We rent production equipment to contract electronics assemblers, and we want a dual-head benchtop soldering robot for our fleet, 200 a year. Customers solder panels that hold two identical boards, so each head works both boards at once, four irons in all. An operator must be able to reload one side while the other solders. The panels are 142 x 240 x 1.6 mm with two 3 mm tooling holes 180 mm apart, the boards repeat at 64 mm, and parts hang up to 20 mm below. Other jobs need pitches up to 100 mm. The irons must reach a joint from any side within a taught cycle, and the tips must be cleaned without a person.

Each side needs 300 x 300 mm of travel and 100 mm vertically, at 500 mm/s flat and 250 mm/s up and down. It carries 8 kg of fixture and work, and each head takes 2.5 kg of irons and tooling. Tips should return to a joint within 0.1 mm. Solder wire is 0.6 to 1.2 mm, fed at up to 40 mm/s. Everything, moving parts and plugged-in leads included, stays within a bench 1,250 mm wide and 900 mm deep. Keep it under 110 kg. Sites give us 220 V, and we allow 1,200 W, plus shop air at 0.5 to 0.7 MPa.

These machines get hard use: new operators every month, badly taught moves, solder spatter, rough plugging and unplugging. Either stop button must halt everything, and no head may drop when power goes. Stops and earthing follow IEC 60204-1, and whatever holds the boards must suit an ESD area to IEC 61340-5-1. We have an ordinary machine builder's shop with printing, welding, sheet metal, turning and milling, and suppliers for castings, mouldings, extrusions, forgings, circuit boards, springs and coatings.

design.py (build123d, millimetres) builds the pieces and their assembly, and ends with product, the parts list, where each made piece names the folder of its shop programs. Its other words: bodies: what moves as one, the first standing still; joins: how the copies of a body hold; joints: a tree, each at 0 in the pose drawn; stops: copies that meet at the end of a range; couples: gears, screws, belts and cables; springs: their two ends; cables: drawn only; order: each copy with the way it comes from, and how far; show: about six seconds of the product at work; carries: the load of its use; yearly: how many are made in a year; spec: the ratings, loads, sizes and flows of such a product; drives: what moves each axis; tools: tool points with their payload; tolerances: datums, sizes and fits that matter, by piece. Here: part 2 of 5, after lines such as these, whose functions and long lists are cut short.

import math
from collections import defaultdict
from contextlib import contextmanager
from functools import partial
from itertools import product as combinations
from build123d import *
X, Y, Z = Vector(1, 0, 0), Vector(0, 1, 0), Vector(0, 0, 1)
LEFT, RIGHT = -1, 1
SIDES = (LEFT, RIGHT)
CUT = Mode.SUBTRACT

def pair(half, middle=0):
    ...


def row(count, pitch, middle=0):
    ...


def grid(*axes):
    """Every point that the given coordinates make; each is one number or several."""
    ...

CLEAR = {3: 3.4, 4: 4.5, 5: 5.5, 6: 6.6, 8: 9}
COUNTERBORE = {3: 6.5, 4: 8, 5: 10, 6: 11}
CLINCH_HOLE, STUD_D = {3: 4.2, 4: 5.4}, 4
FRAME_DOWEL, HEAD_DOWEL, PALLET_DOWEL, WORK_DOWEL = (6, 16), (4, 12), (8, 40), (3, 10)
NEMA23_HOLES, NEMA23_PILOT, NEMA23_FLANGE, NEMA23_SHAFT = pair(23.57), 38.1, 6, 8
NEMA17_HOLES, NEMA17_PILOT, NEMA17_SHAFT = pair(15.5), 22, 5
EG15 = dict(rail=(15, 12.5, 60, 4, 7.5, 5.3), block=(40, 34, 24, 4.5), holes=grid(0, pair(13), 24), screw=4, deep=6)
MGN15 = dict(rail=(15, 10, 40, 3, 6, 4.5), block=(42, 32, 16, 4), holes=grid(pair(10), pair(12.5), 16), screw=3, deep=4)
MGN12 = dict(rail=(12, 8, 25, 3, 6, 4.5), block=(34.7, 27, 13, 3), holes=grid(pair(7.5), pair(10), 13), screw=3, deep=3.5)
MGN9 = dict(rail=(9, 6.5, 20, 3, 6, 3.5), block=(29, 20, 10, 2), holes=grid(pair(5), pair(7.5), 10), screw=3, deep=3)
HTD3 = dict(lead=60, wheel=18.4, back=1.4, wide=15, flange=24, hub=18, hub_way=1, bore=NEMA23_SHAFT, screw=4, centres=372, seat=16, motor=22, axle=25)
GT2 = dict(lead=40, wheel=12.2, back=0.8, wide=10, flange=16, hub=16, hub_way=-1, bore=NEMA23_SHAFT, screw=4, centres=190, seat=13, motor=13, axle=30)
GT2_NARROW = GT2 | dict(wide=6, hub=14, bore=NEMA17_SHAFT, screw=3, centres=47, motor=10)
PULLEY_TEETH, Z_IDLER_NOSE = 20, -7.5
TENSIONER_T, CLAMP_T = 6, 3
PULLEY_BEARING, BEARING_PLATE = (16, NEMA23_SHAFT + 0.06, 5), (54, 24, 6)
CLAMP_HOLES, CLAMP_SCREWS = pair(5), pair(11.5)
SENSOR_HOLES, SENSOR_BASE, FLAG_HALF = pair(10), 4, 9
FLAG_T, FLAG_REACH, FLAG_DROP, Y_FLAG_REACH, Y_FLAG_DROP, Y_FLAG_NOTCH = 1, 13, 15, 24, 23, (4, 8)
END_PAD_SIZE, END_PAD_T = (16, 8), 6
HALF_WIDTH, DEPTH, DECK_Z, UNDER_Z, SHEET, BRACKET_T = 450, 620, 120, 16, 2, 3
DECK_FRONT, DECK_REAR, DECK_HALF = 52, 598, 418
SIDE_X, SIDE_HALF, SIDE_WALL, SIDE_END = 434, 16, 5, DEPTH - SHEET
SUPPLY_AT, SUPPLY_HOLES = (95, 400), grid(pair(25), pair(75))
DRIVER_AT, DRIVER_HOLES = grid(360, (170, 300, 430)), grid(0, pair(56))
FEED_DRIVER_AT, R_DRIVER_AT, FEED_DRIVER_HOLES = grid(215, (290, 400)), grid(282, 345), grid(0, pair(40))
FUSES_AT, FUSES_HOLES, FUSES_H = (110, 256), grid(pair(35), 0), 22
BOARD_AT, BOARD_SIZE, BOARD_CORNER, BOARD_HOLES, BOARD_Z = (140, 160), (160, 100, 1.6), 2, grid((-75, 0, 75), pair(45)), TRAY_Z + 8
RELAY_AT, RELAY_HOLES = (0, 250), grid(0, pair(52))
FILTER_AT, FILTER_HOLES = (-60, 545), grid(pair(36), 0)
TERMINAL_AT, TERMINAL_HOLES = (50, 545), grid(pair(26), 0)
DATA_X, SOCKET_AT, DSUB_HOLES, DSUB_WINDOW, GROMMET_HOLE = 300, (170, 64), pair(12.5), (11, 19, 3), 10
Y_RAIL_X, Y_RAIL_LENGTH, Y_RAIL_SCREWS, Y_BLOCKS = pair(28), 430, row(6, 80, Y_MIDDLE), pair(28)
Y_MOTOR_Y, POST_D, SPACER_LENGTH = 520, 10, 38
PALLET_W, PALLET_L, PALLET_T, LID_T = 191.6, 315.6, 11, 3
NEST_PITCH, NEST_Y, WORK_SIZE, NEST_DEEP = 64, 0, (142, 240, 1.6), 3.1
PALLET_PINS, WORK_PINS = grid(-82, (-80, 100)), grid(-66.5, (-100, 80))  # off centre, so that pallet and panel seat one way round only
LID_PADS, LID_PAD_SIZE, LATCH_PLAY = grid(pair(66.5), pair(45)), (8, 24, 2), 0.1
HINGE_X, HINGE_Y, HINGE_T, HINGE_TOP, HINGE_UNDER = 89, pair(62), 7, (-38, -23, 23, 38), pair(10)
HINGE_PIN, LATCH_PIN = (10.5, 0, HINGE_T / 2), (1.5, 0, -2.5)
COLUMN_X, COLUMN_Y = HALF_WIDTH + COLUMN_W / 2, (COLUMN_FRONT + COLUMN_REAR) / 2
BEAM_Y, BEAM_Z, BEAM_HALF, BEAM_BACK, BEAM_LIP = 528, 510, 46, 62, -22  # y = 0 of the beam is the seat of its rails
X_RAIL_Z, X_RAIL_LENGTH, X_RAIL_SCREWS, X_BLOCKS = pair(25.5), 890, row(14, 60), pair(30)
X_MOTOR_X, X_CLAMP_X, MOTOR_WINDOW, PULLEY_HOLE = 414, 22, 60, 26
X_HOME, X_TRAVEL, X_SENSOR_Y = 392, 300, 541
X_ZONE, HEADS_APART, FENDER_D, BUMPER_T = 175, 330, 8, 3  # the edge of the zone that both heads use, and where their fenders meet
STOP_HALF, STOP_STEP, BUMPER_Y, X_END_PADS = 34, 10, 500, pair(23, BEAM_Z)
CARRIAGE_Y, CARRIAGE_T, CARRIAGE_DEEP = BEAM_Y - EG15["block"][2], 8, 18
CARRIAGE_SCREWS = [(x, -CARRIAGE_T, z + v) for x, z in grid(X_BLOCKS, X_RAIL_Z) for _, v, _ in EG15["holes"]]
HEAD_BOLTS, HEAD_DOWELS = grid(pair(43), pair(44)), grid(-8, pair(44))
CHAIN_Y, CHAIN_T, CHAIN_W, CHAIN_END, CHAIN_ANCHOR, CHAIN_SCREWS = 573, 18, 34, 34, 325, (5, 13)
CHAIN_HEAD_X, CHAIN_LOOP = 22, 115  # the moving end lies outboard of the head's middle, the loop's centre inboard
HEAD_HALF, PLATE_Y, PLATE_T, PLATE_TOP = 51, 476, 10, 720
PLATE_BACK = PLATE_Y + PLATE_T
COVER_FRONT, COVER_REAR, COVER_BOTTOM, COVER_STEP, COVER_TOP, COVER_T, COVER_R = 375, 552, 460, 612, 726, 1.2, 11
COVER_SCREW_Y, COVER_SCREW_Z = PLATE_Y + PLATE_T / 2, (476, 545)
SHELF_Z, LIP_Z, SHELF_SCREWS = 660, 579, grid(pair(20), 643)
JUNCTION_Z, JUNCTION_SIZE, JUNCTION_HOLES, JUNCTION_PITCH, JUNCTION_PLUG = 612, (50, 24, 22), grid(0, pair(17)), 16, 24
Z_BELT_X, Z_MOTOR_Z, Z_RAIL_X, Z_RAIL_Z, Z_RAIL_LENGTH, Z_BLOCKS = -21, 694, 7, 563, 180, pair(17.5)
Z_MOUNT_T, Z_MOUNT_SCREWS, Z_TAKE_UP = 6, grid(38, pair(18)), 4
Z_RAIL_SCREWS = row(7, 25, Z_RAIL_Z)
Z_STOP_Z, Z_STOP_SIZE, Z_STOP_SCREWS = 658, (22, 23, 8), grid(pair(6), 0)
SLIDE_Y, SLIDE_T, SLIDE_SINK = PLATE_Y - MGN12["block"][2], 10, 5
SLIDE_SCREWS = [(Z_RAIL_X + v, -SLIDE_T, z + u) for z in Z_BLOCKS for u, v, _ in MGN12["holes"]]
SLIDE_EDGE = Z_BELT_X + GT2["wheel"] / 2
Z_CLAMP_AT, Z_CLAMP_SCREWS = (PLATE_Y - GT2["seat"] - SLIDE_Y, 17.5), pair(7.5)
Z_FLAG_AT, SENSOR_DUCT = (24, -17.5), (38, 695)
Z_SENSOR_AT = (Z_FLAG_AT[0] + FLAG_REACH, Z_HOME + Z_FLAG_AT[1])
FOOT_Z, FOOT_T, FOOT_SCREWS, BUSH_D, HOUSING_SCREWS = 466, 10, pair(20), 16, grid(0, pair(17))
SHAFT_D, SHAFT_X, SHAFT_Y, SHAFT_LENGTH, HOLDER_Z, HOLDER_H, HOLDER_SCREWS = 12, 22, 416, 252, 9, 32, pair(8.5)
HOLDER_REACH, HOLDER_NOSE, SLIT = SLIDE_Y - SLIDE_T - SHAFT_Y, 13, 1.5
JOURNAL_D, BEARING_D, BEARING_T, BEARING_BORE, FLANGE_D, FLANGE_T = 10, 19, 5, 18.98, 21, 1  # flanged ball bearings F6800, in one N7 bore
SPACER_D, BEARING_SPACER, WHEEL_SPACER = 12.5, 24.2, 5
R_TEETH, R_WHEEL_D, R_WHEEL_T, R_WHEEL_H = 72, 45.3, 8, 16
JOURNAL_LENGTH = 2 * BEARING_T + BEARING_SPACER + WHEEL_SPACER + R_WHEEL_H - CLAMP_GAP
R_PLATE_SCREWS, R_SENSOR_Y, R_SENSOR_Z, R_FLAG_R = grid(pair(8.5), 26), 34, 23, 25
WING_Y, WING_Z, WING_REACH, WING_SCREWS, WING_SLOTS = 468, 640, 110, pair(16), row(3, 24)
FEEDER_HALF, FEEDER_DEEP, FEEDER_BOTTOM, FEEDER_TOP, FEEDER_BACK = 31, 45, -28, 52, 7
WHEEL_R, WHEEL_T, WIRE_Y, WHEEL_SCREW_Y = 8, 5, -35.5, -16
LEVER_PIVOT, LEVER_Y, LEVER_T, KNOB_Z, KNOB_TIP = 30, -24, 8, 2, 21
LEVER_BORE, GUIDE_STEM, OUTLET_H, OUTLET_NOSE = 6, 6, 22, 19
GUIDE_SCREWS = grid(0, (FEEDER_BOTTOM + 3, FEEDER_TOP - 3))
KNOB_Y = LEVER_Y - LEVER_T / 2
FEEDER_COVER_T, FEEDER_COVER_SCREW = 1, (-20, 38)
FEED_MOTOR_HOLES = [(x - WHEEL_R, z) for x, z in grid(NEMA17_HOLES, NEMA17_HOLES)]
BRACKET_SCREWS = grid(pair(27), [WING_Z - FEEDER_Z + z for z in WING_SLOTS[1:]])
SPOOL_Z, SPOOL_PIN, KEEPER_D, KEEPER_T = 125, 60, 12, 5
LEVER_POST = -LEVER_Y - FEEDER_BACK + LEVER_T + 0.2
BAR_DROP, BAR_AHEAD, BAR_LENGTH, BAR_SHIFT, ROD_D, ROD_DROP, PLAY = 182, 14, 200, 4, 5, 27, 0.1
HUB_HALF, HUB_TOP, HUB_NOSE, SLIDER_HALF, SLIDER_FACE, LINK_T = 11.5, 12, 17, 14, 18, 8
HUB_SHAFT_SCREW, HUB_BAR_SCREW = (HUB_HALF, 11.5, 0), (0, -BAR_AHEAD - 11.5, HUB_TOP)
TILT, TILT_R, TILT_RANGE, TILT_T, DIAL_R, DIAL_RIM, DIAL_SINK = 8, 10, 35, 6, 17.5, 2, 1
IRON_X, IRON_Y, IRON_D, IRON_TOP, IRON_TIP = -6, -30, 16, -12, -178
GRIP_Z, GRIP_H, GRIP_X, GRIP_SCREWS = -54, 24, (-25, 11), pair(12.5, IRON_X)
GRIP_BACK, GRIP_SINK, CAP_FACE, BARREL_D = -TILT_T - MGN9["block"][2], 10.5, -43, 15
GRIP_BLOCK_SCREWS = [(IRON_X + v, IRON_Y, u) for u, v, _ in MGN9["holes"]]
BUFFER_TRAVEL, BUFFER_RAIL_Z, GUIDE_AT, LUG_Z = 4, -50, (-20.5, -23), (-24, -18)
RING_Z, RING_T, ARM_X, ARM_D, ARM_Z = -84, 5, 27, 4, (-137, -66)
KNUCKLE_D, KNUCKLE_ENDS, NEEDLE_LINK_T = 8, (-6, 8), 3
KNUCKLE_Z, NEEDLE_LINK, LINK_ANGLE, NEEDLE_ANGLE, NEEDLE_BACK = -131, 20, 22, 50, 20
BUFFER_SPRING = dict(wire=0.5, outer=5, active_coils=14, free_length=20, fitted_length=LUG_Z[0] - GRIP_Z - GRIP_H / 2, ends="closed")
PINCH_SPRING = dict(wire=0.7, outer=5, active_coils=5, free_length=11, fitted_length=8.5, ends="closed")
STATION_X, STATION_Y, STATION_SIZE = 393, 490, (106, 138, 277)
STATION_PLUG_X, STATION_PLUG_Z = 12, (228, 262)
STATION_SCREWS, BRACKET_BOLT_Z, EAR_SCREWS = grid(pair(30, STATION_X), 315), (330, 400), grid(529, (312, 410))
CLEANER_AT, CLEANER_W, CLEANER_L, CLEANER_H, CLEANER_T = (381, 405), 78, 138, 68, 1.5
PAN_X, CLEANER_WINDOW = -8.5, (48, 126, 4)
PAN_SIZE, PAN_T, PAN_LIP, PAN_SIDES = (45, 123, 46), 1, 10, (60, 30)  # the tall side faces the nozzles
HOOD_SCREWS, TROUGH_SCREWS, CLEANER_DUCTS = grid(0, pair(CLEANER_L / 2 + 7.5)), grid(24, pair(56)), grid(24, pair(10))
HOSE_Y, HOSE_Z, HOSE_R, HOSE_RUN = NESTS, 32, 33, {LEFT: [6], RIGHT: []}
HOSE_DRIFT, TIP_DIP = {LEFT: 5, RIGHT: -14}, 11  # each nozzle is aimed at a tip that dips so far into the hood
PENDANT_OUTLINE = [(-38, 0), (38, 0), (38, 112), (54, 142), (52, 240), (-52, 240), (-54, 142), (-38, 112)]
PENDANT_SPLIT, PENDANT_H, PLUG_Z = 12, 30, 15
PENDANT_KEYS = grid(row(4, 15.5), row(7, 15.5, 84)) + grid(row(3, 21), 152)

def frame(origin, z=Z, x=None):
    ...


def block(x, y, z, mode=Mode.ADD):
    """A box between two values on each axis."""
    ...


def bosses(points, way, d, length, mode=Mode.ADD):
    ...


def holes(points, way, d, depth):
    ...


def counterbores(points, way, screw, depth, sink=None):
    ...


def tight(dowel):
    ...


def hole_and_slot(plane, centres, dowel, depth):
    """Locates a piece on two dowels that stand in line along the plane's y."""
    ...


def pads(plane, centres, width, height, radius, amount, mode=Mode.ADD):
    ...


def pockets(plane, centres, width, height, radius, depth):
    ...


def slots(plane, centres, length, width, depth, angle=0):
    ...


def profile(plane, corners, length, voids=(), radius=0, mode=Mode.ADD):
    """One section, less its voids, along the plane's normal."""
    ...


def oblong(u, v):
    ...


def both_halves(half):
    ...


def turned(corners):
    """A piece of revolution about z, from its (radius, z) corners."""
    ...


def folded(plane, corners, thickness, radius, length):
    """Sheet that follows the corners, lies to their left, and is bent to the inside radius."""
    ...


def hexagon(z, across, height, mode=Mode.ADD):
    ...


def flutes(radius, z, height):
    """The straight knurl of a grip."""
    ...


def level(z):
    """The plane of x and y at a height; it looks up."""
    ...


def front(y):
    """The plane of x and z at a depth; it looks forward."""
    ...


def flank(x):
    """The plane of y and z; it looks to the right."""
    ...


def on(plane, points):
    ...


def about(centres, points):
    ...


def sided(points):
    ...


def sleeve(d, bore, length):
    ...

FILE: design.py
def make_x_carriage():  # its two ribs reach round the beam's cover
    with BuildPart() as carriage:
        block(pair(HEAD_HALF), (-CARRIAGE_DEEP, 0), pair(48))
        block(pair(HEAD_HALF), (-CARRIAGE_DEEP, -CARRIAGE_T), pair(40), CUT)
        counterbores(CARRIAGE_SCREWS + [(x + u, -CARRIAGE_T, 0) for x in pair(X_CLAMP_X) for u in CLAMP_HOLES], Y, 4, CARRIAGE_T)
        holes(CARRIAGE_SCREWS, -Y, COUNTERBORE[4], CARRIAGE_DEEP)
        holes(on(front(-CARRIAGE_DEEP), HEAD_BOLTS), Y, 4, 10)
        holes(on(front(-CARRIAGE_DEEP), HEAD_DOWELS), Y, tight(HEAD_DOWEL), 8)
        for side in SIDES:
            holes([(side * HEAD_HALF, BUMPER_Y - CARRIAGE_Y, 0)], X * -side, 4, 10)
    return carriage.part


# Heads

def make_backplate():
    face, back = front(0), front(PLATE_T)
    with BuildPart() as plate:
        block(pair(HEAD_HALF), (0, PLATE_T), (COVER_BOTTOM, PLATE_TOP))
        pockets(face, [(Z_BELT_X - 10, Z_MOTOR_Z + 8)], 80, 80, 5.5, PLATE_T)  # the motor reaches through, so that its pulley runs close to its bearing
        slots(face, about([(Z_BELT_X, Z_MOTOR_Z)], Z_MOUNT_SCREWS), CLEAR[4] + Z_TAKE_UP, CLEAR[4], PLATE_T, 90)
        counterbores(on(face, about([(0, BEAM_Z)], HEAD_BOLTS)), Y, 4, PLATE_T)
        hole_and_slot(face, about([(0, BEAM_Z)], HEAD_DOWELS), HEAD_DOWEL, PLATE_T)
        counterbores(on(back, grid(FOOT_SCREWS, FOOT_Z)), -Y, 4, PLATE_T)
        holes(on(face, grid(Z_RAIL_X, Z_RAIL_SCREWS) + about([Z_SENSOR_AT], grid(SENSOR_HOLES, 0))), Y, 3, PLATE_T)
        holes(on(face, about([(0, Z_STOP_Z)], Z_STOP_SCREWS)), Y, 3, PLATE_T)
        holes(on(face, [(Z_BELT_X, Z_MOTOR_Z - GT2["centres"])]), Y, 5, PLATE_T)
        holes(on(face, SHELF_SCREWS), Y, 4, PLATE_T)
        holes(on(face, [SENSOR_DUCT]), Y, 14, PLATE_T)
        for side in SIDES:
            holes(grid(side * HEAD_HALF, PLATE_T / 2, COVER_SCREW_Z), X * -side, 3, 7)
            holes(grid(side * HEAD_HALF, PLATE_T / 2, [WING_Z + z for z in WING_SCREWS]), X * -side, 4, 10)
    return plate.part


def make_z_motor_mount():  # origin on the motor's face; it is lifted from behind the head to tension the belt
    with BuildPart() as mount:
        profile(front(0), oblong((-28, 44), pair(28)), Z_MOUNT_T, radius=2)
        holes([(0, 0, 0)], -Y, NEMA23_PILOT + 0.1, Z_MOUNT_T)
        holes(on(front(0), grid(NEMA23_HOLES, NEMA23_HOLES) + Z_MOUNT_SCREWS), -Y, 4, Z_MOUNT_T)
    return mount.part


def make_z_stop():  # its bumper ends the slide's rise before the upper block leaves the rail
    width, reach, height = Z_STOP_SIZE
    with BuildPart() as stop:
        pads(level(-height / 2), [(0, -reach / 2)], width, reach, 1, height)
        holes(on(front(0), Z_STOP_SCREWS), -Y, CLEAR[3], reach)
    return stop.part


def make_foot_plate():
    top, shaft = level(FOOT_T / 2), [(SHAFT_X, SHAFT_Y - PLATE_Y)]
    with BuildPart() as foot:
        profile(level(-FOOT_T / 2), oblong(pair(35), (SHAFT_Y - PLATE_Y - 30, 0)), FOOT_T, radius=2)
        holes(on(top, shaft), -Z, SHAFT_D + 2, FOOT_T)
        holes(on(top, about(shaft, HOUSING_SCREWS)), -Z, 4.8, FOOT_T)
        holes(grid(FOOT_SCREWS, 0, 0), -Y, 4, 10)
    return foot.part


def make_bush_housing():  # centred on the shaft, with the slide down, before its screws are tightened
    with BuildPart() as housing:
        pads(level(0), [(0, 0)], 24, 46, 4, FOOT_T)
        holes([(0, 0, 0)], Z, BUSH_D, FOOT_T)
        holes(on(level(0), HOUSING_SCREWS), Z, 4, FOOT_T)
    return housing.part


def make_z_slide():
    belt_y, clamp_z = Z_CLAMP_AT
    with BuildPart() as slide:
        block((-11, 29), (-SLIDE_T, 0), pair(35))
        block((SLIDE_EDGE, Z_RAIL_X - 14.5), (-SLIDE_T, belt_y + 11), (clamp_z - 11, 35))
        block((SLIDE_EDGE, SLIDE_EDGE + GT2["back"]), pair(GT2["wide"] / 2 + 0.2, belt_y), (clamp_z - 11, 35), CUT)  # the belt's back lies in it
        counterbores(SLIDE_SCREWS, Y, 3, SLIDE_T, SLIDE_SINK)
        holes(grid(0, -SLIDE_T, [HOLDER_Z + z for z in HOLDER_SCREWS]), Y, 4, SLIDE_T)
        holes(on(front(-SLIDE_T), about([Z_FLAG_AT], grid(0, CLAMP_HOLES))), Y, 3, SLIDE_T)
        holes([(SLIDE_EDGE, belt_y + v, clamp_z) for v in Z_CLAMP_SCREWS], X, 3, 8)
    return slide.part


def pinch_hole(mouth, way, to_slit, through):
    """Clearance for an M4 screw up to a slit, and its thread beyond."""
    holes([mouth], way, 4, through)
    holes([mouth], way, CLEAR[4], to_slit)


def make_shaft_holder():  # alike at top and bottom: the left head takes it upside down
    near, far, nose = *pair(HOLDER_NOSE, SHAFT_X), -HOLDER_REACH - HOLDER_NOSE
    shaft = [(SHAFT_X, -HOLDER_REACH)]
    with BuildPart() as holder:
        with BuildSketch(level(-HOLDER_H / 2)) as outline:
            Polygon((-8, 0), (-8, -10), (near, -10), (near, nose), (far, nose), (far, -7), (15, -7), (8, 0), align=None)
            fillet([outline.vertices().sort_by_distance(p)[0] for p in ((near, -10), (15, -7))], 5.5)
        extrude(amount=HOLDER_H)
        holes(on(level(HOLDER_H / 2), shaft), -Z, BEARING_BORE, HOLDER_H)
        for end in SIDES:
            holes(on(level(end * HOLDER_H / 2), about(shaft, R_PLATE_SCREWS)), Z * -end, 4, 12)
        holes(grid(0, 0, HOLDER_SCREWS), -Y, CLEAR[4], 10)
    return holder.part


def make_r_plate_right():  # carries the R motor and sensor, and slides to tension the belt
    top, motor, back = level(SHEET), [(-GT2_NARROW["centres"], 0)], R_SENSOR_Y + SHEET
    with BuildPart() as plate:
        profile(level(0), oblong((motor[0][0] - 21, 16), (-21, 31)), SHEET, radius=2)
        folded(flank(-4.5), [(20, 0), (back, 0), (back, R_SENSOR_Z + 15)], SHEET, SHEET, 9)
        holes([(0, 0, 0)], Z, FLANGE_D + 3, SHEET)
        holes(on(top, motor), -Z, NEMA17_PILOT + 0.3, SHEET)
        holes(on(top, about(motor, grid(NEMA17_HOLES, NEMA17_HOLES))), -Z, CLEAR[3], SHEET)
        slots(top, R_PLATE_SCREWS, CLEAR[4] + 2, CLEAR[4], SHEET)
        holes(grid(0, back, [R_SENSOR_Z + z for z in SENSOR_HOLES]), -Y, 3, SHEET)
    return plate.part


def make_r_plate_left():
    with BuildPart() as plate:
        mirror(make_r_plate_right(), Plane.YZ)
    return plate.part


def make_r_flag():  # clamps the wheel and the bearings on the shaft; its half disc tells which way home lies
    with BuildPart() as vane:
        with BuildSketch():
            Circle(R_FLAG_R)
            split(bisect_by=Plane.YZ)
            Circle(10)
        extrude(amount=SHEET)
        Hole(CLEAR[4] / 2)
    return vane.part


def make_bearing_spacer():
    return sleeve(SPACER_D, JOURNAL_D + PLAY, BEARING_SPACER)


def make_wheel_spacer():
    return sleeve(SPACER_D, JOURNAL_D + PLAY, WHEEL_SPACER)


def round_bar(d, length, edge=0.4):
    with BuildPart() as bar:
        bosses([(0, 0, 0)], Z, d, length)
        chamfer(bar.edges().filter_by(GeomType.CIRCLE), edge)
    return bar.part


def make_z_shaft():
    r, journal, shoulder, top = SHAFT_D / 2, JOURNAL_D / 2, SHAFT_LENGTH - JOURNAL_LENGTH, SHAFT_LENGTH
    with BuildPart() as shaft:
        turned([(0, 0), (r - 0.4, 0), (r, 0.4), (r, shoulder - 0.3), (r - 0.3, shoulder), (journal, shoulder), (journal, top - 0.4), (journal - 0.4, top), (0, top)])
        holes([(0, 0, top)], -Z, 4, 11)
    return shaft.part


def make_chain_bracket():  # carries the chain's moving end, the head's junction box and the X flag
    shelf, lip = CHAIN_Y + 16 - PLATE_BACK, X_SENSOR_Y - FLAG_REACH - PLATE_BACK
    with BuildPart() as bracket:
        folded(flank(-30), [(shelf, SHELF_Z), (0, SHELF_Z), (0, LIP_Z - BRACKET_T), (lip + 6, LIP_Z - BRACKET_T)], BRACKET_T, BRACKET_T, 60)
        holes(on(front(0), SHELF_SCREWS), Y, CLEAR[4], BRACKET_T)
        holes(on(front(0), about([(0, JUNCTION_Z)], JUNCTION_HOLES)), Y, 3, BRACKET_T)
        holes(on(level(SHELF_Z), sided([(CHAIN_HEAD_X - u, CHAIN_Y - PLATE_BACK) for u in CHAIN_SCREWS])), -Z, 3, BRACKET_T)
        holes(grid(CLAMP_HOLES, lip, LIP_Z), -Z, 3, BRACKET_T)
        pockets(level(SHELF_Z), [(0, lip)], 26, 14, 3, BRACKET_T)  # lets a driver reach the flag's screws
    return bracket.part


def make_z_cover():
    half = HEAD_HALF + COVER_T
    with BuildPart() as cover:
        plan = [(-half, COVER_REAR), (-half, COVER_FRONT), (half, COVER_FRONT), (half, COVER_REAR)]
        folded(level(COVER_BOTTOM), plan, COVER_T, COVER_R, COVER_TOP - COVER_BOTTOM)
        profile(flank(-half), oblong((PLATE_BACK, COVER_REAR + 10), (COVER_BOTTOM - 10, COVER_STEP)), 2 * half, radius=4, mode=CUT)
        slots(flank(half), grid(524, row(3, 14, 655)), 32, 4, 2 * half)
        holes(grid(half, COVER_SCREW_Y, COVER_SCREW_Z), -X, CLEAR[3], 2 * half)
        holes(grid(half, COVER_SCREW_Y, [WING_Z + z for z in WING_SCREWS]), -X, CLEAR[4], 2 * half)
    return cover.part


def make_z_cover_top():
    with BuildPart() as top:
        folded(flank(-HEAD_HALF), [(COVER_REAR, 695), (COVER_REAR, COVER_TOP), (COVER_FRONT + COVER_T, COVER_TOP)], COVER_T, COVER_T, 2 * HEAD_HALF)
        fillet(top.edges().filter_by(Axis.Z).group_by(Axis.Y)[0], COVER_R)
    return top.part


# Wire feeders

def make_feeder_wing():
    with BuildPart() as wing:
        folded(level(-51), [(0, 20), (0, 0), (15, 0)], BRACKET_T, BRACKET_T, 102)
        pads(front(BRACKET_T), [((WING_REACH + 8) / 2, 0)], WING_REACH - 8, 64, 4, BRACKET_T)
        slots(front(0), grid(60, WING_SLOTS), 90, CLEAR[3], BRACKET_T)
        holes(grid(0, COVER_SCREW_Y - WING_Y, WING_SCREWS), X, CLEAR[4], BRACKET_T)
    return wing.part


def make_spool_bracket():
    half, face = FEEDER_HALF + 1, front(-BRACKET_T / 2)
    with BuildPart() as bracket:
        with BuildSketch(face):
            Polygon(*oblong(pair(half), (FEEDER_BOTTOM, SPOOL_Z)), align=None)
            with Locations((0, SPOOL_Z)):
                Circle(half)
        extrude(amount=-BRACKET_T)
        pockets(face, [(0, 82.5)], 30, 57, 3, BRACKET_T)
        holes(on(face, [(-WHEEL_R, 0)]), Y, NEMA17_PILOT + 0.3, BRACKET_T)
        holes(on(face, FEED_MOTOR_HOLES), Y, CLEAR[3], BRACKET_T)
        holes(on(face, [(0, SPOOL_Z)]), Y, CLEAR[4], BRACKET_T)
        holes(on(face, BRACKET_SCREWS), Y, 3, BRACKET_T)
    return bracket.part


def make_spool_pin():
    with BuildPart() as pin:
        turned([(0, 0), (POST_D / 2, 0), (POST_D / 2, 30), (4, 31), (4, SPOOL_PIN), (0, SPOOL_PIN)])
        holes([(0, 0, 0)], Z, 4, 10)
        holes([(0, 0, SPOOL_PIN)], -Z, 4, 10)
    return pin.part


def make_spool_keeper():
    return sleeve(KEEPER_D, CLEAR[4], KEEPER_T)


def make_feeder_body_right():
    with BuildPart() as body:
        block(pair(FEEDER_HALF), (-FEEDER_DEEP, 0), (FEEDER_BOTTOM, FEEDER_TOP))
        pockets(front(-FEEDER_DEEP), [(-2, 12)], 50, 68, 5.5, FEEDER_DEEP - FEEDER_BACK)
        holes([(-WHEEL_R, 0, 0)], -Y, 10, FEEDER_BACK)
        holes(on(front(0), FEED_MOTOR_HOLES), -Y, CLEAR[3], FEEDER_BACK)
        holes([(WHEEL_R, 0, LEVER_PIVOT)], -Y, 3, FEEDER_BACK)
        holes([(FEEDER_HALF, KNOB_Y, KNOB_Z)], -X, 5, 8)
        holes([(-FEEDER_HALF, WHEEL_SCREW_Y, 0)], X, 7, 4)  # lets a key reach the wheel's set screw
        for side in SIDES:
            holes([(side * FEEDER_HALF, *FEEDER_COVER_SCREW)], X * -side, 3, 8)
        holes([(0, WIRE_Y, FEEDER_TOP)], -Z, GUIDE_STEM, 6)
        holes([(0, WIRE_Y, FEEDER_BOTTOM)], Z, GUIDE_STEM, 6)
        holes(on(front(-FEEDER_DEEP), GUIDE_SCREWS), Y, 3, FEEDER_DEEP + WIRE_Y)
    return body.part


def make_feeder_body_left():
    with BuildPart() as body:
        mirror(make_feeder_body_right(), Plane.YZ)
    return body.part


def make_feeder_cover():
    thick = FEEDER_COVER_T
    half, face = FEEDER_HALF + thick, -FEEDER_DEEP - 2
    with BuildPart() as cover:
        folded(level(FEEDER_BOTTOM + 3), [(-half, -2), (-half, face), (half, face), (half, -2)], thick, thick, FEEDER_TOP - FEEDER_BOTTOM - 6)
        pockets(front(face), [(0, 0)], 33, 16, 3, thick)
        holes([(half, *FEEDER_COVER_SCREW)], -X, CLEAR[3], 2 * half)
        slots(flank(half), [(0, KNOB_Z)], 6 - 2 * KNOB_Y, 6, 2 * half)  # it comes off past the thumb screw
    return cover.part


def make_feed_wheel():
    """Origin in the middle of the rim, whose straight knurl bites the wire."""
    r, half, bore = WHEEL_R, WHEEL_T / 2, NEMA17_SHAFT / 2
    with BuildPart() as wheel:
        turned([(bore, -25.5), (6, -25.5), (6, -half - 0.6), (6.6, -half), (r, -half), (r, half), (bore, half)])
        holes([(6, 0, WIRE_Y - WHEEL_SCREW_Y)], -X, 3, 6)
    return wheel.part


def make_pinch_lever():  # origin on the roller's axis
    with BuildPart() as lever:
        pads(level(0), [(0, 14)], 12, 44, 3, LEVER_T)
        bosses([(0, 0, LEVER_T)], Z, 8, 1)
        holes([(0, 0, 0)], Z, 5, LEVER_T + 1)
        holes([(0, LEVER_PIVOT, 0)], Z, LEVER_BORE, LEVER_T)
        for side in SIDES:
            holes([(side * 6, KNOB_Z, LEVER_T / 2)], X * -side, 5.5, 1.5)
    return lever.part


def make_lever_post():
    shoulder, journal = -LEVER_Y - FEEDER_BACK, LEVER_BORE / 2 - 0.025
    with BuildPart() as post:
        end = LEVER_POST
        turned([(0, 0), (4.5, 0), (4.5, shoulder), (journal, shoulder), (journal, end - 0.3), (journal - 0.3, end), (0, end)])
        holes([(0, 0, 0)], Z, CLEAR[3], end)
    return post.part


def wire_guide(bore, reach, outside):
    stem = GUIDE_STEM / 2 - 0.025
    with BuildPart() as guide:
        turned([(bore / 2, -reach), (stem - 0.3, -reach), (stem, 1 - reach), (stem, 0), *outside, (bore / 2, outside[-1][1])])
    return guide.part


def make_inlet_guide():
    return wire_guide(2, 6, [(6.5, 0), (6.5, 12)])


def make_outlet_guide():
    """The PTFE tube of 4 mm runs through it up to the wheels; the set screw squeezes the thin stem onto the tube."""
    return wire_guide(4.1, OUTLET_NOSE, [(3.5, 0), (3.5, 13), (5, 13), (5, OUTLET_H)])


# Crossbars and iron holders

def make_hub():
    """Origin on the shaft's axis, level with the crossbar."""
    nose = -BAR_AHEAD - HUB_NOSE
    with BuildPart() as hub:
        profile(level(-14), oblong(pair(HUB_HALF), (nose, HUB_NOSE)), HUB_TOP + 14, radius=1.5)
        holes([(0, 0, HUB_TOP)], -Z, SHAFT_D, HUB_TOP + 14)
        holes([(HUB_HALF, -BAR_AHEAD, 0)], -X, SHAFT_D, 2 * HUB_HALF)
        block(pair(SLIT / 2), (0, HUB_NOSE), (-14, HUB_TOP), CUT)
        block(pair(HUB_HALF), (nose, -BAR_AHEAD), pair(SLIT / 2), CUT)
        pinch_hole(HUB_SHAFT_SCREW, -X, HUB_HALF, 2 * HUB_HALF)
        pinch_hole(HUB_BAR_SCREW, -Z, HUB_TOP, HUB_TOP + 14)
    return hub.part


def make_crossbar():
    return round_bar(SHAFT_D, BAR_LENGTH)


def make_steady_rod():
    return round_bar(ROD_D, BAR_LENGTH)


def make_end_link():
    with BuildPart() as link:
        pads(flank(-LINK_T / 2), [(0, -11)], 22, 48, 7, LINK_T)
        for z, d in ((0, SHAFT_D), (-ROD_DROP, ROD_D)):
            holes([(LINK_T / 2, 0, z)], -X, d + PLAY, LINK_T)
            holes([(0, -11, z)], Y, 3, 11)
    return link.part


def make_slider():
    face = -SLIDER_FACE
    with BuildPart() as slider:
        with BuildSketch(flank(-SLIDER_HALF)) as outline:
            Polygon((face, HUB_TOP), (face, -14), (-6, -14), (-6, -34), (10, -34), (10, HUB_TOP), align=None)
            corners = outline.vertices().sort_by_distance((-6, -14))
            fillet(corners[1:], 2)
            fillet(outline.vertices().sort_by_distance((-6, -14))[0], 6)
        extrude(amount=2 * SLIDER_HALF)
        holes([(SLIDER_HALF, 0, 0)], -X, SHAFT_D + PLAY, 2 * SLIDER_HALF)
        holes([(SLIDER_HALF, 0, -ROD_DROP)], -X, ROD_D + PLAY, 2 * SLIDER_HALF)
        holes(grid(row(3, TILT_R), face, 0), Y, 4, 9)
        holes([(0, 0, HUB_TOP)], -Z, 4, HUB_TOP)
    return slider.part


def make_tilt_plate():
    with BuildPart() as plate:
        with BuildSketch(front(0)) as outline:
            Circle(DIAL_R)
            Polygon((-26, -72), (4, -72), (4, 0), (0, 0), (-26, LUG_Z[1]), align=None)
            fillet([outline.vertices().sort_by_distance(p)[0] for p in ((4, -17), (-14, -10))], 6)
            for middle in (0, 180):
                SlotArc(Edge.make_circle(TILT_R, start_angle=middle - TILT_RANGE, end_angle=middle + TILT_RANGE), CLEAR[4], mode=CUT)
        extrude(amount=TILT_T)
        block((-26, -16.5), (-27, -TILT_T), LUG_Z)  # seat of the buffer spring
        block((-26, -16.5), (-20, -TILT_T), (GRIP_Z + GRIP_H / 2 + BUFFER_TRAVEL, LUG_Z[0]))  # upper stop
        holes([(0, -TILT_T, 0)], Y, 2 * (DIAL_R - DIAL_RIM), DIAL_SINK)
        holes([(0, -TILT_T, 0)], Y, CLEAR[4], TILT_T)
        holes(grid(IRON_X, -TILT_T, pair(10, BUFFER_RAIL_Z)), Y, 3, TILT_T)
        holes([(*GUIDE_AT, LUG_Z[1])], -Z, CLEAR[3], LUG_Z[1] - LUG_Z[0])
    return plate.part


def make_iron_holder():
    with BuildPart() as holder:
        block(GRIP_X, (IRON_Y + 0.5, GRIP_BACK), pair(GRIP_H / 2))
        holes([(IRON_X, IRON_Y, GRIP_H / 2)], -Z, IRON_D, GRIP_H)
        counterbores(GRIP_BLOCK_SCREWS, Y, 3, GRIP_BACK - IRON_Y, GRIP_SINK)
        holes(grid(GRIP_SCREWS, IRON_Y, 0), Y, 3, 10)
        holes([(*GUIDE_AT, GRIP_H / 2)], -Z, 3, 8)
    return holder.part


def make_iron_cap():
    with BuildPart() as cap:
        block(GRIP_X, (CAP_FACE, IRON_Y - 0.5), pair(GRIP_H / 2))
        chamfer(cap.edges().filter_by(Axis.Z).group_by(Axis.Y)[0], 1)
        holes([(IRON_X, IRON_Y, GRIP_H / 2)], -Z, IRON_D, GRIP_H)
        counterbores(grid(GRIP_SCREWS, CAP_FACE, 0), Y, 3, IRON_Y - CAP_FACE)
    return cap.part


def make_needle_ring():
    with BuildPart() as ring:
        with BuildSketch():
            Circle(11)
            Polygon(*oblong((-12, ARM_X + 6), pair(4.5)), align=None)
        extrude(amount=RING_T)
        holes([(0, 0, 0)], Z, BARREL_D + 0.2, RING_T)
        holes([(ARM_X, 0, 0)], Z, ARM_D + PLAY, RING_T)
        holes([(-12, 0, RING_T / 2)], X, 3, 12)
        holes([(ARM_X + 6, 0, RING_T / 2)], -X, 3, 6)
    return ring.part


def make_needle_rod():
    return round_bar(ARM_D, ARM_Z[1] - ARM_Z[0])


def make_knuckle():
    with BuildPart() as knuckle:
        bosses([(0, 0, KNUCKLE_ENDS[0])], Z, KNUCKLE_D, KNUCKLE_ENDS[1] - KNUCKLE_ENDS[0])
        chamfer(knuckle.edges().filter_by(GeomType.CIRCLE), 0.4)
        Hole(1.5)
        holes([(KNUCKLE_D / 2, 0, 0)], -X, ARM_D + PLAY, KNUCKLE_D)
    return knuckle.part


def make_needle_link():
    with BuildPart() as link:
        with BuildSketch():
            SlotCenterPoint((NEEDLE_LINK / 2, 0), (0, 0), 8)
        extrude(amount=NEEDLE_LINK_T)
        holes(grid((0, NEEDLE_LINK), 0, 0), Z, CLEAR[3], NEEDLE_LINK_T)
    return link.part


def coil(spring, length=None):
    with BuildPart() as tube:
        bosses([(0, 0, 0)], Z, spring["outer"], length or spring["fitted_length"])
        Hole(spring["outer"] / 2 - spring["wire"])
    return tube.part


def make_buffer_spring():
    return coil(BUFFER_SPRING)


def make_pinch_spring():
    return coil(PINCH_SPRING)


# Stations, cleaners and the motion board

def make_station_bracket():
    face = front(-BRACKET_T / 2)
    with BuildPart() as bracket:
        profile(front(BRACKET_T / 2), [(336, 300), (536, 300), (536, 421), (490, 421), (490, 435), (336, 435)], BRACKET_T, radius=4)
        pockets(face, [(398, 369)], 96, 78, 4, BRACKET_T)
        slots(face, grid(row(3, 39, 402), 422), 24, 6, BRACKET_T)
        holes(on(face, STATION_SCREWS + grid(COLUMN_X, BRACKET_BOLT_Z)), Y, CLEAR[4], BRACKET_T)
        holes(on(face, EAR_SCREWS), Y, CLINCH_HOLE[4], BRACKET_T)  # for hanging the station outboard
    return bracket.part


def make_cleaner_hood():
    inside, top = CLEANER_L / 2 - CLEANER_T, CLEANER_H - CLEANER_T
    with BuildPart() as hood:
        folded(flank(-CLEANER_W / 2), both_halves([(-CLEANER_L / 2 - 12, 0), (-inside, 0), (-inside, top)]), CLEANER_T, CLEANER_T, CLEANER_W)
        pockets(level(CLEANER_H), [(PAN_X, 0)], *CLEANER_WINDOW, CLEANER_T)
        holes(on(level(0), HOOD_SCREWS), Z, CLEAR[3], CLEANER_T)
    return hood.part


def make_cleaner_trough():
    half, top, length = CLEANER_W / 2, CLEANER_H - CLEANER_T - 0.5, CLEANER_L - 2 * CLEANER_T - 1.5
    with BuildPart() as trough:
        folded(front(length / 2), both_halves([(-half, top), (-half, 0)]), CLEANER_T, CLEANER_T, length)
        holes(on(level(0), TROUGH_SCREWS), Z, CLEAR[3], CLEANER_T)
        holes(on(level(0), CLEANER_DUCTS), Z, GROMMET_HOLE, CLEANER_T)
        holes(grid(half, HOSE_Y, HOSE_Z), -X, 10.2, CLEANER_T)
    return trough.part


def make_dross_pan():  # two fingers under its lips lift it out through the hood's window, past the nozzles
    width, length, height = PAN_SIZE
    relief, end = 2.5 * PAN_T, -length / 2
    with BuildPart() as pan:
        sides = [(-width / 2, PAN_SIDES[0]), (-width / 2, 0), (width / 2, 0), (width / 2, PAN_SIDES[1])]
        folded(front(length / 2 - relief), sides, PAN_T, PAN_T, length - 2 * relief)
        folded(flank(relief - width / 2), both_halves([(end + PAN_LIP, height), (end, height), (end, 0)]), PAN_T, PAN_T, width - 2 * relief)
    return pan.part


def make_motion_board():
    with BuildPart() as board:
        pads(level(0), [(0, 0)], *BOARD_SIZE[:2], BOARD_CORNER, BOARD_SIZE[2])
        holes(on(level(0), BOARD_HOLES), Z, 3.2, BOARD_SIZE[2])
    return board.part


# Bought: screws, nuts and bearings

CAP_HEAD = {3: (5.5, 2.5), 4: (7, 3), 5: (8.5, 4), 6: (10, 5), 8: (13, 6)}
BUTTON_HEAD = {3: (5.7, 2), 4: (7.6, 2.5), 5: (9.5, 3)}


def make_cap_screw(d, length):
    head, key = CAP_HEAD[d]
    with BuildPart() as screw:
        turned([(0, -length), (d / 2, -length), (d / 2, 0), (head / 2, 0), (head / 2, d), (0, d)])
        hexagon(d, key, -0.55 * d, CUT)
    return screw.part


def make_button_screw(d, length):
    head, key = BUTTON_HEAD[d]
    with BuildPart() as screw:
        turned([(0, -length), (d / 2, -length), (d / 2, 0), (head / 2, 0), (head / 2, 0.08 * d), (0.45 * head, 0.22 * d), (0.22 * head, 0.55 * d), (0, 0.55 * d)])
        hexagon(0.55 * d, key, -0.33 * d, CUT)
    return screw.part


def make_countersunk_screw(d, length):
    with BuildPart() as screw:
        turned([(0, -length), (d / 2, -length), (d / 2, -0.62 * d), (1.12 * d, 0), (0, 0)])
        hexagon(0, BUTTON_HEAD[d][1], -0.44 * d, CUT)
    return screw.part


def make_set_screw(d, length):
    with BuildPart() as screw:
        bosses([(0, 0, 0)], -Z, d, length)
        hexagon(0, d / 2, -d / 2, CUT)
    return screw.part


def ring(outside, bore, length, start=0):
    with BuildPart() as tube:
        turned(oblong((bore / 2, outside / 2), (start, start + length)))
    return tube.part


def panel_nut(thread, across):
    with BuildPart() as nut:
        hexagon(0, across, -3)
        holes([(0, 0, 0)], -Z, thread, 3)
    return nut.part


def revolved(corners):
    with BuildPart() as piece:
        turned(corners)
    return piece.part


def make_dowel(dowel):
    return round_bar(*dowel, edge=dowel[0] / 10)


def make_guide_screw():
    return make_cap_screw(3, 30)


def make_washer():
    return ring(7, 3.2, 0.5)


def make_column_washer():
    return ring(16, 8.4, 1.6)

def clinch_nut(d, outside, height):
    shank = CLINCH_HOLE[d] / 2
    return revolved([(d / 2, -0.9), (shank, -0.9), (shank, 0), (outside / 2, 0), (outside / 2, height), (d / 2, height)])


def make_clinch_nut_m3():
    return clinch_nut(3, 6.3, 1.5)


def make_clinch_nut_m4():
    return clinch_nut(4, 7.9, 2)


def make_earth_stud():
    return revolved(oblong((0, STUD_D / 2), (0, 12)))


def make_nut():
    with BuildPart() as nut:
        hexagon(0, 7, 3.2)
        Hole(2)
    return nut.part


def make_standoff():
    return ring(4.2, 3, 8)


def make_pinch_roller():
    return ring(2 * WHEEL_R, 8.6, 5)


def make_roller_inner_ring():
    return ring(8.5, 5, 5)


def make_pulley_bearing():
    return ring(*PULLEY_BEARING)


def make_shaft_bearing():
    r, flange = BEARING_D / 2, FLANGE_D / 2
    return revolved([(6.5, FLANGE_T - BEARING_T), (r, FLANGE_T - BEARING_T), (r, 0), (flange, 0), (flange, FLANGE_T), (6.5, FLANGE_T)])


def make_shaft_inner_ring():
    return ring(12.9, JOURNAL_D, BEARING_T, FLANGE_T - BEARING_T)


def make_thumb_screw():
    with BuildPart() as screw:
        turned([(0, -2), (1.5, -2), (1.5, 0), (2.5, 0), (2.5, 21), (5.5, 21), (6, 21.5), (6, 31), (5.5, 31.5), (0, 31.5)])
        flutes(6, 21, 10.5)
    return screw.part


def make_foot():
    return revolved([(0, 0), (13, 0), (15, UNDER_Z), (4, UNDER_Z), (4, UNDER_Z + 15), (0, UNDER_Z + 15)])


def make_bumper():
    return revolved(oblong((0, 5), (-BUMPER_T, 0)))


def make_end_pad():
    with BuildPart() as pad:
        block(*(pair(side / 2) for side in END_PAD_SIZE), (0, END_PAD_T))
    return pad.part


def make_fender_bumper():
    return revolved(oblong((0, FENDER_D / 2), (-BUMPER_T, 0)))


def make_shaft_bush():
    bore, seat = SHAFT_D / 2 + 0.02, BUSH_D / 2 + 0.02
    return revolved([(bore, -FOOT_T), (seat, -FOOT_T), (seat, 0), (10, 0), (10, 2), (bore, 2)])


def make_shaft_collar():
    with BuildPart() as collar:
        add(ring(18, SHAFT_D, 8))
        holes([(0, 9, 4)], -Y, 3, 9)
    return collar.part


# Bought: guides, motors and belts

def rail_section(guide, play=0):
    width, height = guide["rail"][:2]
    half, low, high = width / 2 + play, 0.55 * height + play, 0.8 * height - play
    return both_halves([(half, 0), (half, low), (half - 1, low), (half - 1, high), (half, high), (half, height + play)])


def guide_rail(guide, length, count):
    _, height, pitch, screw, sink_d, sink = guide["rail"]
    with BuildPart() as rail:
        profile(flank(-length / 2), rail_section(guide), length)
        holes(grid(row(count, pitch), 0, height), -Z, screw + 0.5, height)
        holes(grid(row(count, pitch), 0, height), -Z, sink_d, sink)
    return rail.part


def guide_block(guide):
    length, width, top, under = guide["block"]
    with BuildPart() as runner:
        block(pair(length / 2), pair(width / 2), (under, top))
        profile(flank(-length / 2), rail_section(guide, 0.02), length, mode=CUT)
        holes(guide["holes"], -Z, guide["screw"], guide["deep"])
    return runner.part


def make_x_rail():
    return guide_rail(EG15, X_RAIL_LENGTH, len(X_RAIL_SCREWS))


def make_x_block():
    return guide_block(EG15)


def make_y_rail():
    return guide_rail(MGN15, Y_RAIL_LENGTH, 11)


def make_y_block():
    return guide_block(MGN15)


def make_z_rail():
    return guide_rail(MGN12, Z_RAIL_LENGTH, len(Z_RAIL_SCREWS))


def make_z_block():
    return guide_block(MGN12)


def make_buffer_rail():
    return guide_rail(MGN9, 40, 2)


def make_buffer_block():
    return guide_block(MGN9)


def large_motor(length, brake=0):
    with BuildPart() as motor:
        pads(level(0), [(0, 0)], 56.4, 56.4, 4, -length)
        pockets(level(-NEMA23_FLANGE), grid(pair(28), pair(28)), 18, 18, 4, length)
        if brake:
            bosses([(0, 0, -length)], -Z, 50, brake)
        bosses([(0, 0, 0)], Z, NEMA23_PILOT, 1.6)
        holes(grid(NEMA23_HOLES, NEMA23_HOLES, 0), -Z, 5, NEMA23_FLANGE)
        holes([(0, 0, 1.6)], -Z, NEMA23_SHAFT + 0.06, length - 2)
        holes([(0, 0, -12)], -Z, 35, length - 24)
    return motor.part


def make_axis_motor():
    return large_motor(56)


def small_motor(length):
    with BuildPart() as motor:
        block(pair(21), pair(21), (-length, 0))
        chamfer(motor.edges().filter_by(Axis.Z), 3)
        bosses([(0, 0, 0)], Z, NEMA17_PILOT, 1.8)
        holes(grid(NEMA17_HOLES, NEMA17_HOLES, 0), -Z, 3, 5)
        holes([(0, 0, 1.8)], -Z, NEMA17_SHAFT + 0.06, length - 2)
        holes([(0, 0, -12)], -Z, 26, length - 24)
    return motor.part


def rotor(shaft, out, core, length, flat=None):
    with BuildPart() as spindle:
        bosses([(0, 0, out)], -Z, shaft, out + length - 5)
        bosses([(0, 0, -12.1)], -Z, core, length - 24.2)
        block((shaft / 2 - 0.5, shaft), pair(shaft), (4, flat or out), CUT)
    return spindle.part


def make_axis_rotor():
    return rotor(NEMA23_SHAFT, 37, 34.6, 56, flat=30)  # round again where the outer bearing sits


def make_z_motor():
    return large_motor(41, brake=32)


def make_z_rotor():
    return rotor(NEMA23_SHAFT, 26, 34.6, 41)


def make_r_motor():
    with BuildPart() as motor:
        add(small_motor(40))
        block(pair(8), (-35, -21), (-38, -28))  # its keyed socket and plug
    return motor.part


def make_r_rotor():
    return rotor(NEMA17_SHAFT, 24, 25.6, 40)


def make_feed_motor():
    return small_motor(40)


def make_feed_rotor():
    return rotor(NEMA17_SHAFT, 24, 25.6, 40)


def teeth(belt, d, count, z, width):
    with BuildSketch(level(z)) as outline:
        Circle(d / 2)
        with PolarLocations(d / 2, count, start_angle=180 / count):
            Rectangle(belt["lead"] / 26, belt["lead"] / 36, mode=CUT)
    extrude(outline.sketch, width)


def toothed_wheel(belt, bore):
    half = belt["wide"] / 2 + 0.5
    with BuildPart() as wheel:
        teeth(belt, belt["wheel"], PULLEY_TEETH, -half, 2 * half)
        bosses(grid(0, 0, (-half - 1, half)), Z, belt["flange"], 1)
        Hole(bore / 2)
    return wheel.part


def pulley(belt):
    start = belt["wide"] / 2 + 1.5
    with BuildPart() as wheel:
        add(toothed_wheel(belt, belt["bore"]))
        add(ring(belt["hub"], belt["bore"], 7, start))
        holes([(belt["hub"] / 2, 0, start + 3.5)], -X, belt["screw"], belt["hub"] / 2)
    return wheel.part


def make_r_pulley():
    return pulley(GT2_NARROW)


def make_r_wheel():
    with BuildPart() as wheel:
        teeth(GT2_NARROW, R_WHEEL_D, R_TEETH, 0, R_WHEEL_T)
        bosses([(0, 0, 0)], Z, 20, R_WHEEL_H)
        Hole(JOURNAL_D / 2)
        holes([(0, -10, R_WHEEL_H - 4)], Y, 4, 10)
    return wheel.part


def make_pulley():
    return pulley(HTD3)


def make_z_pulley():
    return pulley(GT2)


def make_idler():
    return toothed_wheel(HTD3, 8.06)


def make_z_idler():
    return toothed_wheel(GT2, 8.06)


def make_idler_race():
    start = HTD3["seat"] - HTD3["axle"] - 0.5
    return ring(8, 5, HTD3["seat"] - TENSIONER_T - start, start)


def make_z_idler_race():
    return ring(8, 5, GT2["seat"] - Z_IDLER_NOSE, Z_IDLER_NOSE)


def belt_loop(belt):  # the corded back without its teeth
    with BuildPart() as loop:
        with BuildSketch(level(-belt["wide"] / 2)):
            with Locations((-belt["centres"] / 2, 0)):
                SlotCenterToCenter(belt["centres"], belt["wheel"] + 2 * belt["back"])
                SlotCenterToCenter(belt["centres"], belt["wheel"], mode=CUT)
        extrude(amount=belt["wide"])
    return loop.part


def make_belt():
    return belt_loop(HTD3)


def make_z_belt():
    return belt_loop(GT2)


def make_r_belt():  # the corded back without its teeth
    belt, apart = GT2_NARROW, GT2_NARROW["centres"]
    out = Y.rotate(Axis.Z, -math.degrees(math.asin((R_WHEEL_D - belt["wheel"]) / 2 / apart)))
    with BuildPart() as loop:
        for back, mode in ((belt["back"], Mode.ADD), (0, CUT)):
            small, large = belt["wheel"] / 2 + back, R_WHEEL_D / 2 + back
            a, b = out * small, out * large - X * apart
            with BuildSketch(level(-belt["wide"] / 2)):
                Circle(small)
                Polygon((a.X, a.Y), (b.X, b.Y), (b.X, -b.Y), (a.X, -a.Y), align=None)
                with Locations((-apart, 0)):
                    Circle(large)
            extrude(amount=belt["wide"], mode=mode)
    return loop.part


def make_home_sensor():
    with BuildPart() as sensor:
        pads(level(0), [(0, 0)], 8, 27, 2, SENSOR_BASE)
        block(pair(4), pair(6.5), (0, 15))
        block(pair(4), pair(2.5), (6, 15), CUT)
        holes(grid(0, SENSOR_HOLES, 0), Z, 3.2, SENSOR_BASE)
    return sensor.part


def make_chain_end():
    """End bracket and first link; the links that bend run between two of these, among the cables."""
    with BuildPart() as end:
        block((0, CHAIN_END), pair(CHAIN_W / 2), (0, CHAIN_T))
        fillet(end.edges().filter_by(Axis.Y).group_by(Axis.Z)[-1], 5)
        block((0, CHAIN_END), pair(CHAIN_W / 2 - 3), (2, CHAIN_T - 2), CUT)
        block((0, 20), pair(CHAIN_W / 2 - 3), (2, CHAIN_T), CUT)
        holes(grid(CHAIN_SCREWS, 0, 0), Z, CLEAR[3], 2)
    return end.part


# Bought: irons, needles and solder

def make_iron_handle():
    r = IRON_D / 2
    return revolved([(0, -78), (r, -78), (r, IRON_TOP - 4), (r - 2, IRON_TOP - 1), (3.5, IRON_TOP), (3, IRON_TOP + 6), (0, IRON_TOP + 6)])


def make_heater_barrel():
    with BuildPart() as barrel:
        turned([(0, -78), (BARREL_D / 2, -78), (BARREL_D / 2, -100), (6, -101), (6, -128), (7.5, -128), (7.5, -136), (6, -138),
                (4.5, -138), (4.5, -158), (3, -158), (3, -140), (0, -140)])
        hexagon(-128, 13, 7)
        flutes(7.5, -138, 10)
    return barrel.part


def make_iron_tip():
    return revolved([(0, -140), (3, -140), (3, -160), (0.5, IRON_TIP), (0, IRON_TIP)])


def make_wire_needle():
    """Its ferrule grips the PTFE tube."""
    r, ferrule = ARM_D / 2, NEEDLE_BACK - 7
    return revolved([(0.7, -40), (0.9, -40), (0.9, -22), (r, -19), (r, ferrule), (3, ferrule), (3, NEEDLE_BACK), (0.7, NEEDLE_BACK)])


def make_spool():
    with BuildPart() as spool:
        turned([(5.1, 0), (35, 0), (35, 3), (14, 3), (14, 49), (35, 49), (35, 53), (32, 53), (32, 51), (13, 51), (13, 53), (11, 53), (11, 45),
                (7, 45), (7, SPOOL_PIN - 0.5), (5.1, SPOOL_PIN - 0.5)])
    return spool.part


def make_solder_coil():
    return ring(60, 28, 46, 3)


# Bought: fixture fittings and the work

def hinge_leaf(z, knuckles, screws):
    x, _, pin_z = HINGE_PIN
    with BuildPart() as leaf:
        block((-6, x - 4), pair(43), (z, z + 3))
        for y in knuckles:
            block((0, x), pair(8.5, y), (z, z + 3))
            bosses([(x, y - 8.5, pin_z)], Y, HINGE_T + 0.2, 17)
        holes(grid(0, screws, z), Z, 3, 3)
    return leaf.part


def make_lid_hinge():
    return hinge_leaf(0, row(5, 17.2)[1::2], HINGE_UNDER)


def make_lid_hinge_leaf():
    return hinge_leaf(HINGE_T - 3, row(5, 17.2)[::2], HINGE_TOP)


def make_latch_base():
    x, _, z = LATCH_PIN
    with BuildPart() as base:
        block((-2, 0), pair(15), (0, 8.5))
        for side in SIDES:
            block((-2, 0), (side * 5.1, side * 15), (z - 1, 0))
            bosses([(x, side * 5.1, z)], Y * side, 4.5, 9.9)
        holes(grid(0, pair(9), 5), -X, CLEAR[3], 2)
    return base.part


def make_latch_hook():
    """Its pin lies under its nose, so that a pull on the lid does not open it."""
    top, (x, _, z) = PALLET_T + LID_T + LATCH_PLAY, LATCH_PIN
    with BuildPart() as hook:
        profile(front(15), [(-0.3, 11), (-0.3, top), (3, top), (1, top + 2), (-9, top + 9), (-10, top + 7.5), (-3, top + 1), (-5, 11)], 30)
        block((-5, -2.5), pair(5), (z - 1, 11))
        block((-5, x), pair(5), pair(1, z))
        bosses([(x, -5, z)], Y, 4.5, 10)
    return hook.part


def make_work_panel():
    with BuildPart() as panel:
        pads(level(0), [(0, 0)], *WORK_SIZE[:2], 6, WORK_SIZE[2])
        slots(level(WORK_SIZE[2]), grid(0, row(3, 76)), 68, 2, WORK_SIZE[2], 90)
        hole_and_slot(level(WORK_SIZE[2]), WORK_PINS, WORK_DOWEL, WORK_SIZE[2])
    return panel.part


def make_lid_pad():  # squeezed by a quarter, it holds the panel's rail with 5 N, and lifts the lid off its latch
    with BuildPart() as pad:
        pads(level(0), [(0, 0)], *LID_PAD_SIZE[:2], 1, -LID_PAD_SIZE[2])
    return pad.part


# Bought: controls

def make_slot_strip():
    with BuildPart() as strip:
        profile(front(SIDE_END), both_halves([(4.5, -3.5), (4.5, -2), (4, -2), (4, 0)]), SIDE_END - DECK_FRONT)
    return strip.part


def make_push_button():
    return revolved([(0, -32), (7, -32), (7, -20), (9.5, -20), (9.5, 0), (11, 0), (11, 0.8), (9.5, 2), (7.5, 2), (7.5, 1), (7, 1), (7, 2), (0, 2.4)])


def make_button_nut():
    return panel_nut(19, 22)


def make_stop_button():
    return revolved([(0, 12), (14, 12), (20, 15), (20, 21), (18, 23.5), (10, 25), (10, 24.5), (0, 24.5)])


def make_stop_collar():
    return revolved([(0, -14), (11, -14), (11, 0), (15, 0), (15, 9), (12, 12), (0, 12)])


def make_stop_contacts():
    with BuildPart() as contacts:
        bosses([(0, 0, 0)], -Z, 28, 14)
        pads(level(-14), [(0, 0)], 28, 20, 2, -26)
        holes([(0, 0, 0)], -Z, 22, 13)
    return contacts.part


def make_pendant_base():
    with BuildPart() as base:
        profile(level(0), PENDANT_OUTLINE, PENDANT_SPLIT, radius=18)
        fillet(base.edges().group_by(Axis.Z)[0], 6)
    return base.part


def make_pendant_keypad():
    with BuildPart() as keypad:
        block(pair(31), (29, 160), (PENDANT_H - 4, PENDANT_H - 2))
        with BuildSketch(level(PENDANT_H - 2)):
            with Locations(*PENDANT_KEYS):
                Rectangle(13, 12)
        extrude(amount=3)
    return keypad.part


def make_pendant_display():
    with BuildPart() as display:
        block(pair(33), (168, 222), (PENDANT_H - 4, PENDANT_H - 1))
    return display.part


def make_pendant_case():
    with BuildPart() as case:
        profile(level(PENDANT_SPLIT), PENDANT_OUTLINE, PENDANT_H - PENDANT_SPLIT, radius=18)
        fillet(case.edges().group_by(Axis.Z)[-1], 6)
        add(make_pendant_keypad(), mode=CUT)
        block(pair(33), (168, 222), (PENDANT_H - 4, PENDANT_H), CUT)
    return case.part


def make_pendant_plug():  # D-sub 9
    with BuildPart() as plug:
        profile(level(-7), both_halves([(6, -28), (9, -10), (16, -10), (16, 0)]), 14, radius=1.5)
        bosses(grid(pair(12.5), -10, 0), -Y, 6, 26)
        bosses([(0, -28, 0)], -Y, 10, 14)
    return plug.part


def make_station_case():
    width, depth, height = STATION_SIZE
    with BuildPart() as case:
        pads(front(depth), [(0, height / 2 + 2)], width, height - 4, 3, depth)
        bosses(grid(pair(40), (15, 90), 0), Z, 14, 4)
        block(pair(width / 2 - 2), (0, 2), (6, height - 3), CUT)
        slots(level(height), grid(row(7, 10), row(4, 24, 66)), 16, 4, 1.5, 90)
        holes([(x - STATION_X, depth, z - DECK_Z) for x, z in STATION_SCREWS], -Y, 4, 8)
        bosses(grid(pair(STATION_PLUG_X), depth, STATION_PLUG_Z), Y, 16, 14)  # plugs of two irons, data and mains
    return case.part


def make_station_face():
    width, _, height = STATION_SIZE
    with BuildPart() as face:
        block(pair(width / 2 - 2), (0, 2), (6, height - 3))
        holes(grid(pair(46), 0, (12, height / 2, height - 9)), Y, 4, 0.6)
    return face.part


def make_station_display():
    with BuildPart() as display:
        pads(front(0), [(0, 212)], 58, 35, 1.5, 1)
    return display.part


def make_station_key():
    return revolved([(0, 0), (5.5, 0), (5.5, 2), (4.5, 3), (0, 3)])


def make_station_switch():
    with BuildPart() as rocker:
        pads(front(0), [(0, 0)], 25, 31, 1.5, 1.5)
        profile(flank(-9), [(0, -12), (0, 12), (-6, 12), (-3, 0), (-3, -12)], 18)
    return rocker.part


def jointed_hose(side):
    """Beads from the G1/8 stud outward, round a loop that drifts into line with a tip, and back along a run to the nozzle's place."""
    centre, turns = Vector(27, 0, HOSE_R), range(0, 211, 21)
    path = [Vector(x, 0, 0) for x in (7.6, 17)] + [centre + (-Z * HOSE_R).rotate(Axis.Y, -a) + Y * (HOSE_DRIFT[side] * a / turns[-1]) for a in turns]
    way = X.rotate(Axis.Y, -turns[-1])
    path += [path[-1] + way * run for run in HOSE_RUN[side]]
    return path, way


def hose(side):
    path, way = jointed_hose(side)
    with BuildPart() as beads:
        bosses([(-9, 0, 0)], X, 9.7, 9)
        bosses([(0, 0, 0)], X, 13, 5)
        with Locations(*(frame(p, Y) for p in path)):
            Sphere(7.5)
        holes([path[-1] + way * 5], way, 16, 5)
    return beads.part


def make_hose_left():
    return hose(LEFT)


def make_hose_right():
    return hose(RIGHT)


def make_nozzle():
    return revolved([(1.5, 0), (6.5, 0), (7.5, 3), (7, 8), (5, 10), (3.5, 27), (1.5, 27)])


def make_steel_wool():  # catches what the air blows off; the tips do not touch it
    with BuildPart() as wool:
        pads(level(0), [(0, 0)], PAN_SIZE[0] - 5, PAN_SIZE[1] - 2 * PAN_LIP - 1, 10, 20)
    return wool.part


def make_air_valve():
    with BuildPart() as valve:
        block((-18, 0), pair(46), pair(10))
        bosses([(-9, 0, 10)], Z, 17, 22)
        holes(grid(0, HOSE_Y, 0), -X, 9.7, 10)
    return valve.part


# Bought: electrics

def make_power_supply():
    with BuildPart() as supply:
        block(pair(57.5), pair(107.5), (0, 30))
        block(pair(45), (93, 107.5), (16, 30), CUT)
        holes([(15, -55, 30)], -Z, 58, 1)
        holes(on(level(0), SUPPLY_HOLES), Z, 4, 5)
    return supply.part


def flanged_box(size, screws):
    """A case on a base plate of 3 mm that reaches out to its two screws."""
    with BuildPart() as case:
        block(pair(size[0] / 2), pair(size[1] / 2), (0, size[2]))
        block(*(pair(max(s / 2, at + 3.5)) for s, at in zip(size, screws[-1])), (0, 3))
        holes(on(level(0), screws), Z, 3.5, 3)
    return case.part


def make_axis_driver():
    return flanged_box((75, 104, 34), DRIVER_HOLES)


def make_feed_driver():
    return flanged_box((55, 72, 21), FEED_DRIVER_HOLES)


def make_fuse_block():
    return flanged_box((60, 36, FUSES_H), FUSES_HOLES)


def make_junction_box():
    with BuildPart() as box:
        add(flanged_box(JUNCTION_SIZE, JUNCTION_HOLES))
        bosses(grid(row(3, JUNCTION_PITCH), 0, JUNCTION_SIZE[2]), Z, 15, JUNCTION_PLUG)  # the plugs of the chain's three cables
        for side in SIDES:
            pads(flank(side * JUNCTION_SIZE[0] / 2), grid(row(3, 8), 12), 6, 16, 1, side * 5)  # and of the head's own leads
    return box.part


def make_safety_relay():
    return flanged_box((45, 95, 70), RELAY_HOLES)


def make_mains_filter():
    return flanged_box((62, 50, 30), FILTER_HOLES)


def make_terminal_block():
    return flanged_box((44, 24, 18), TERMINAL_HOLES)
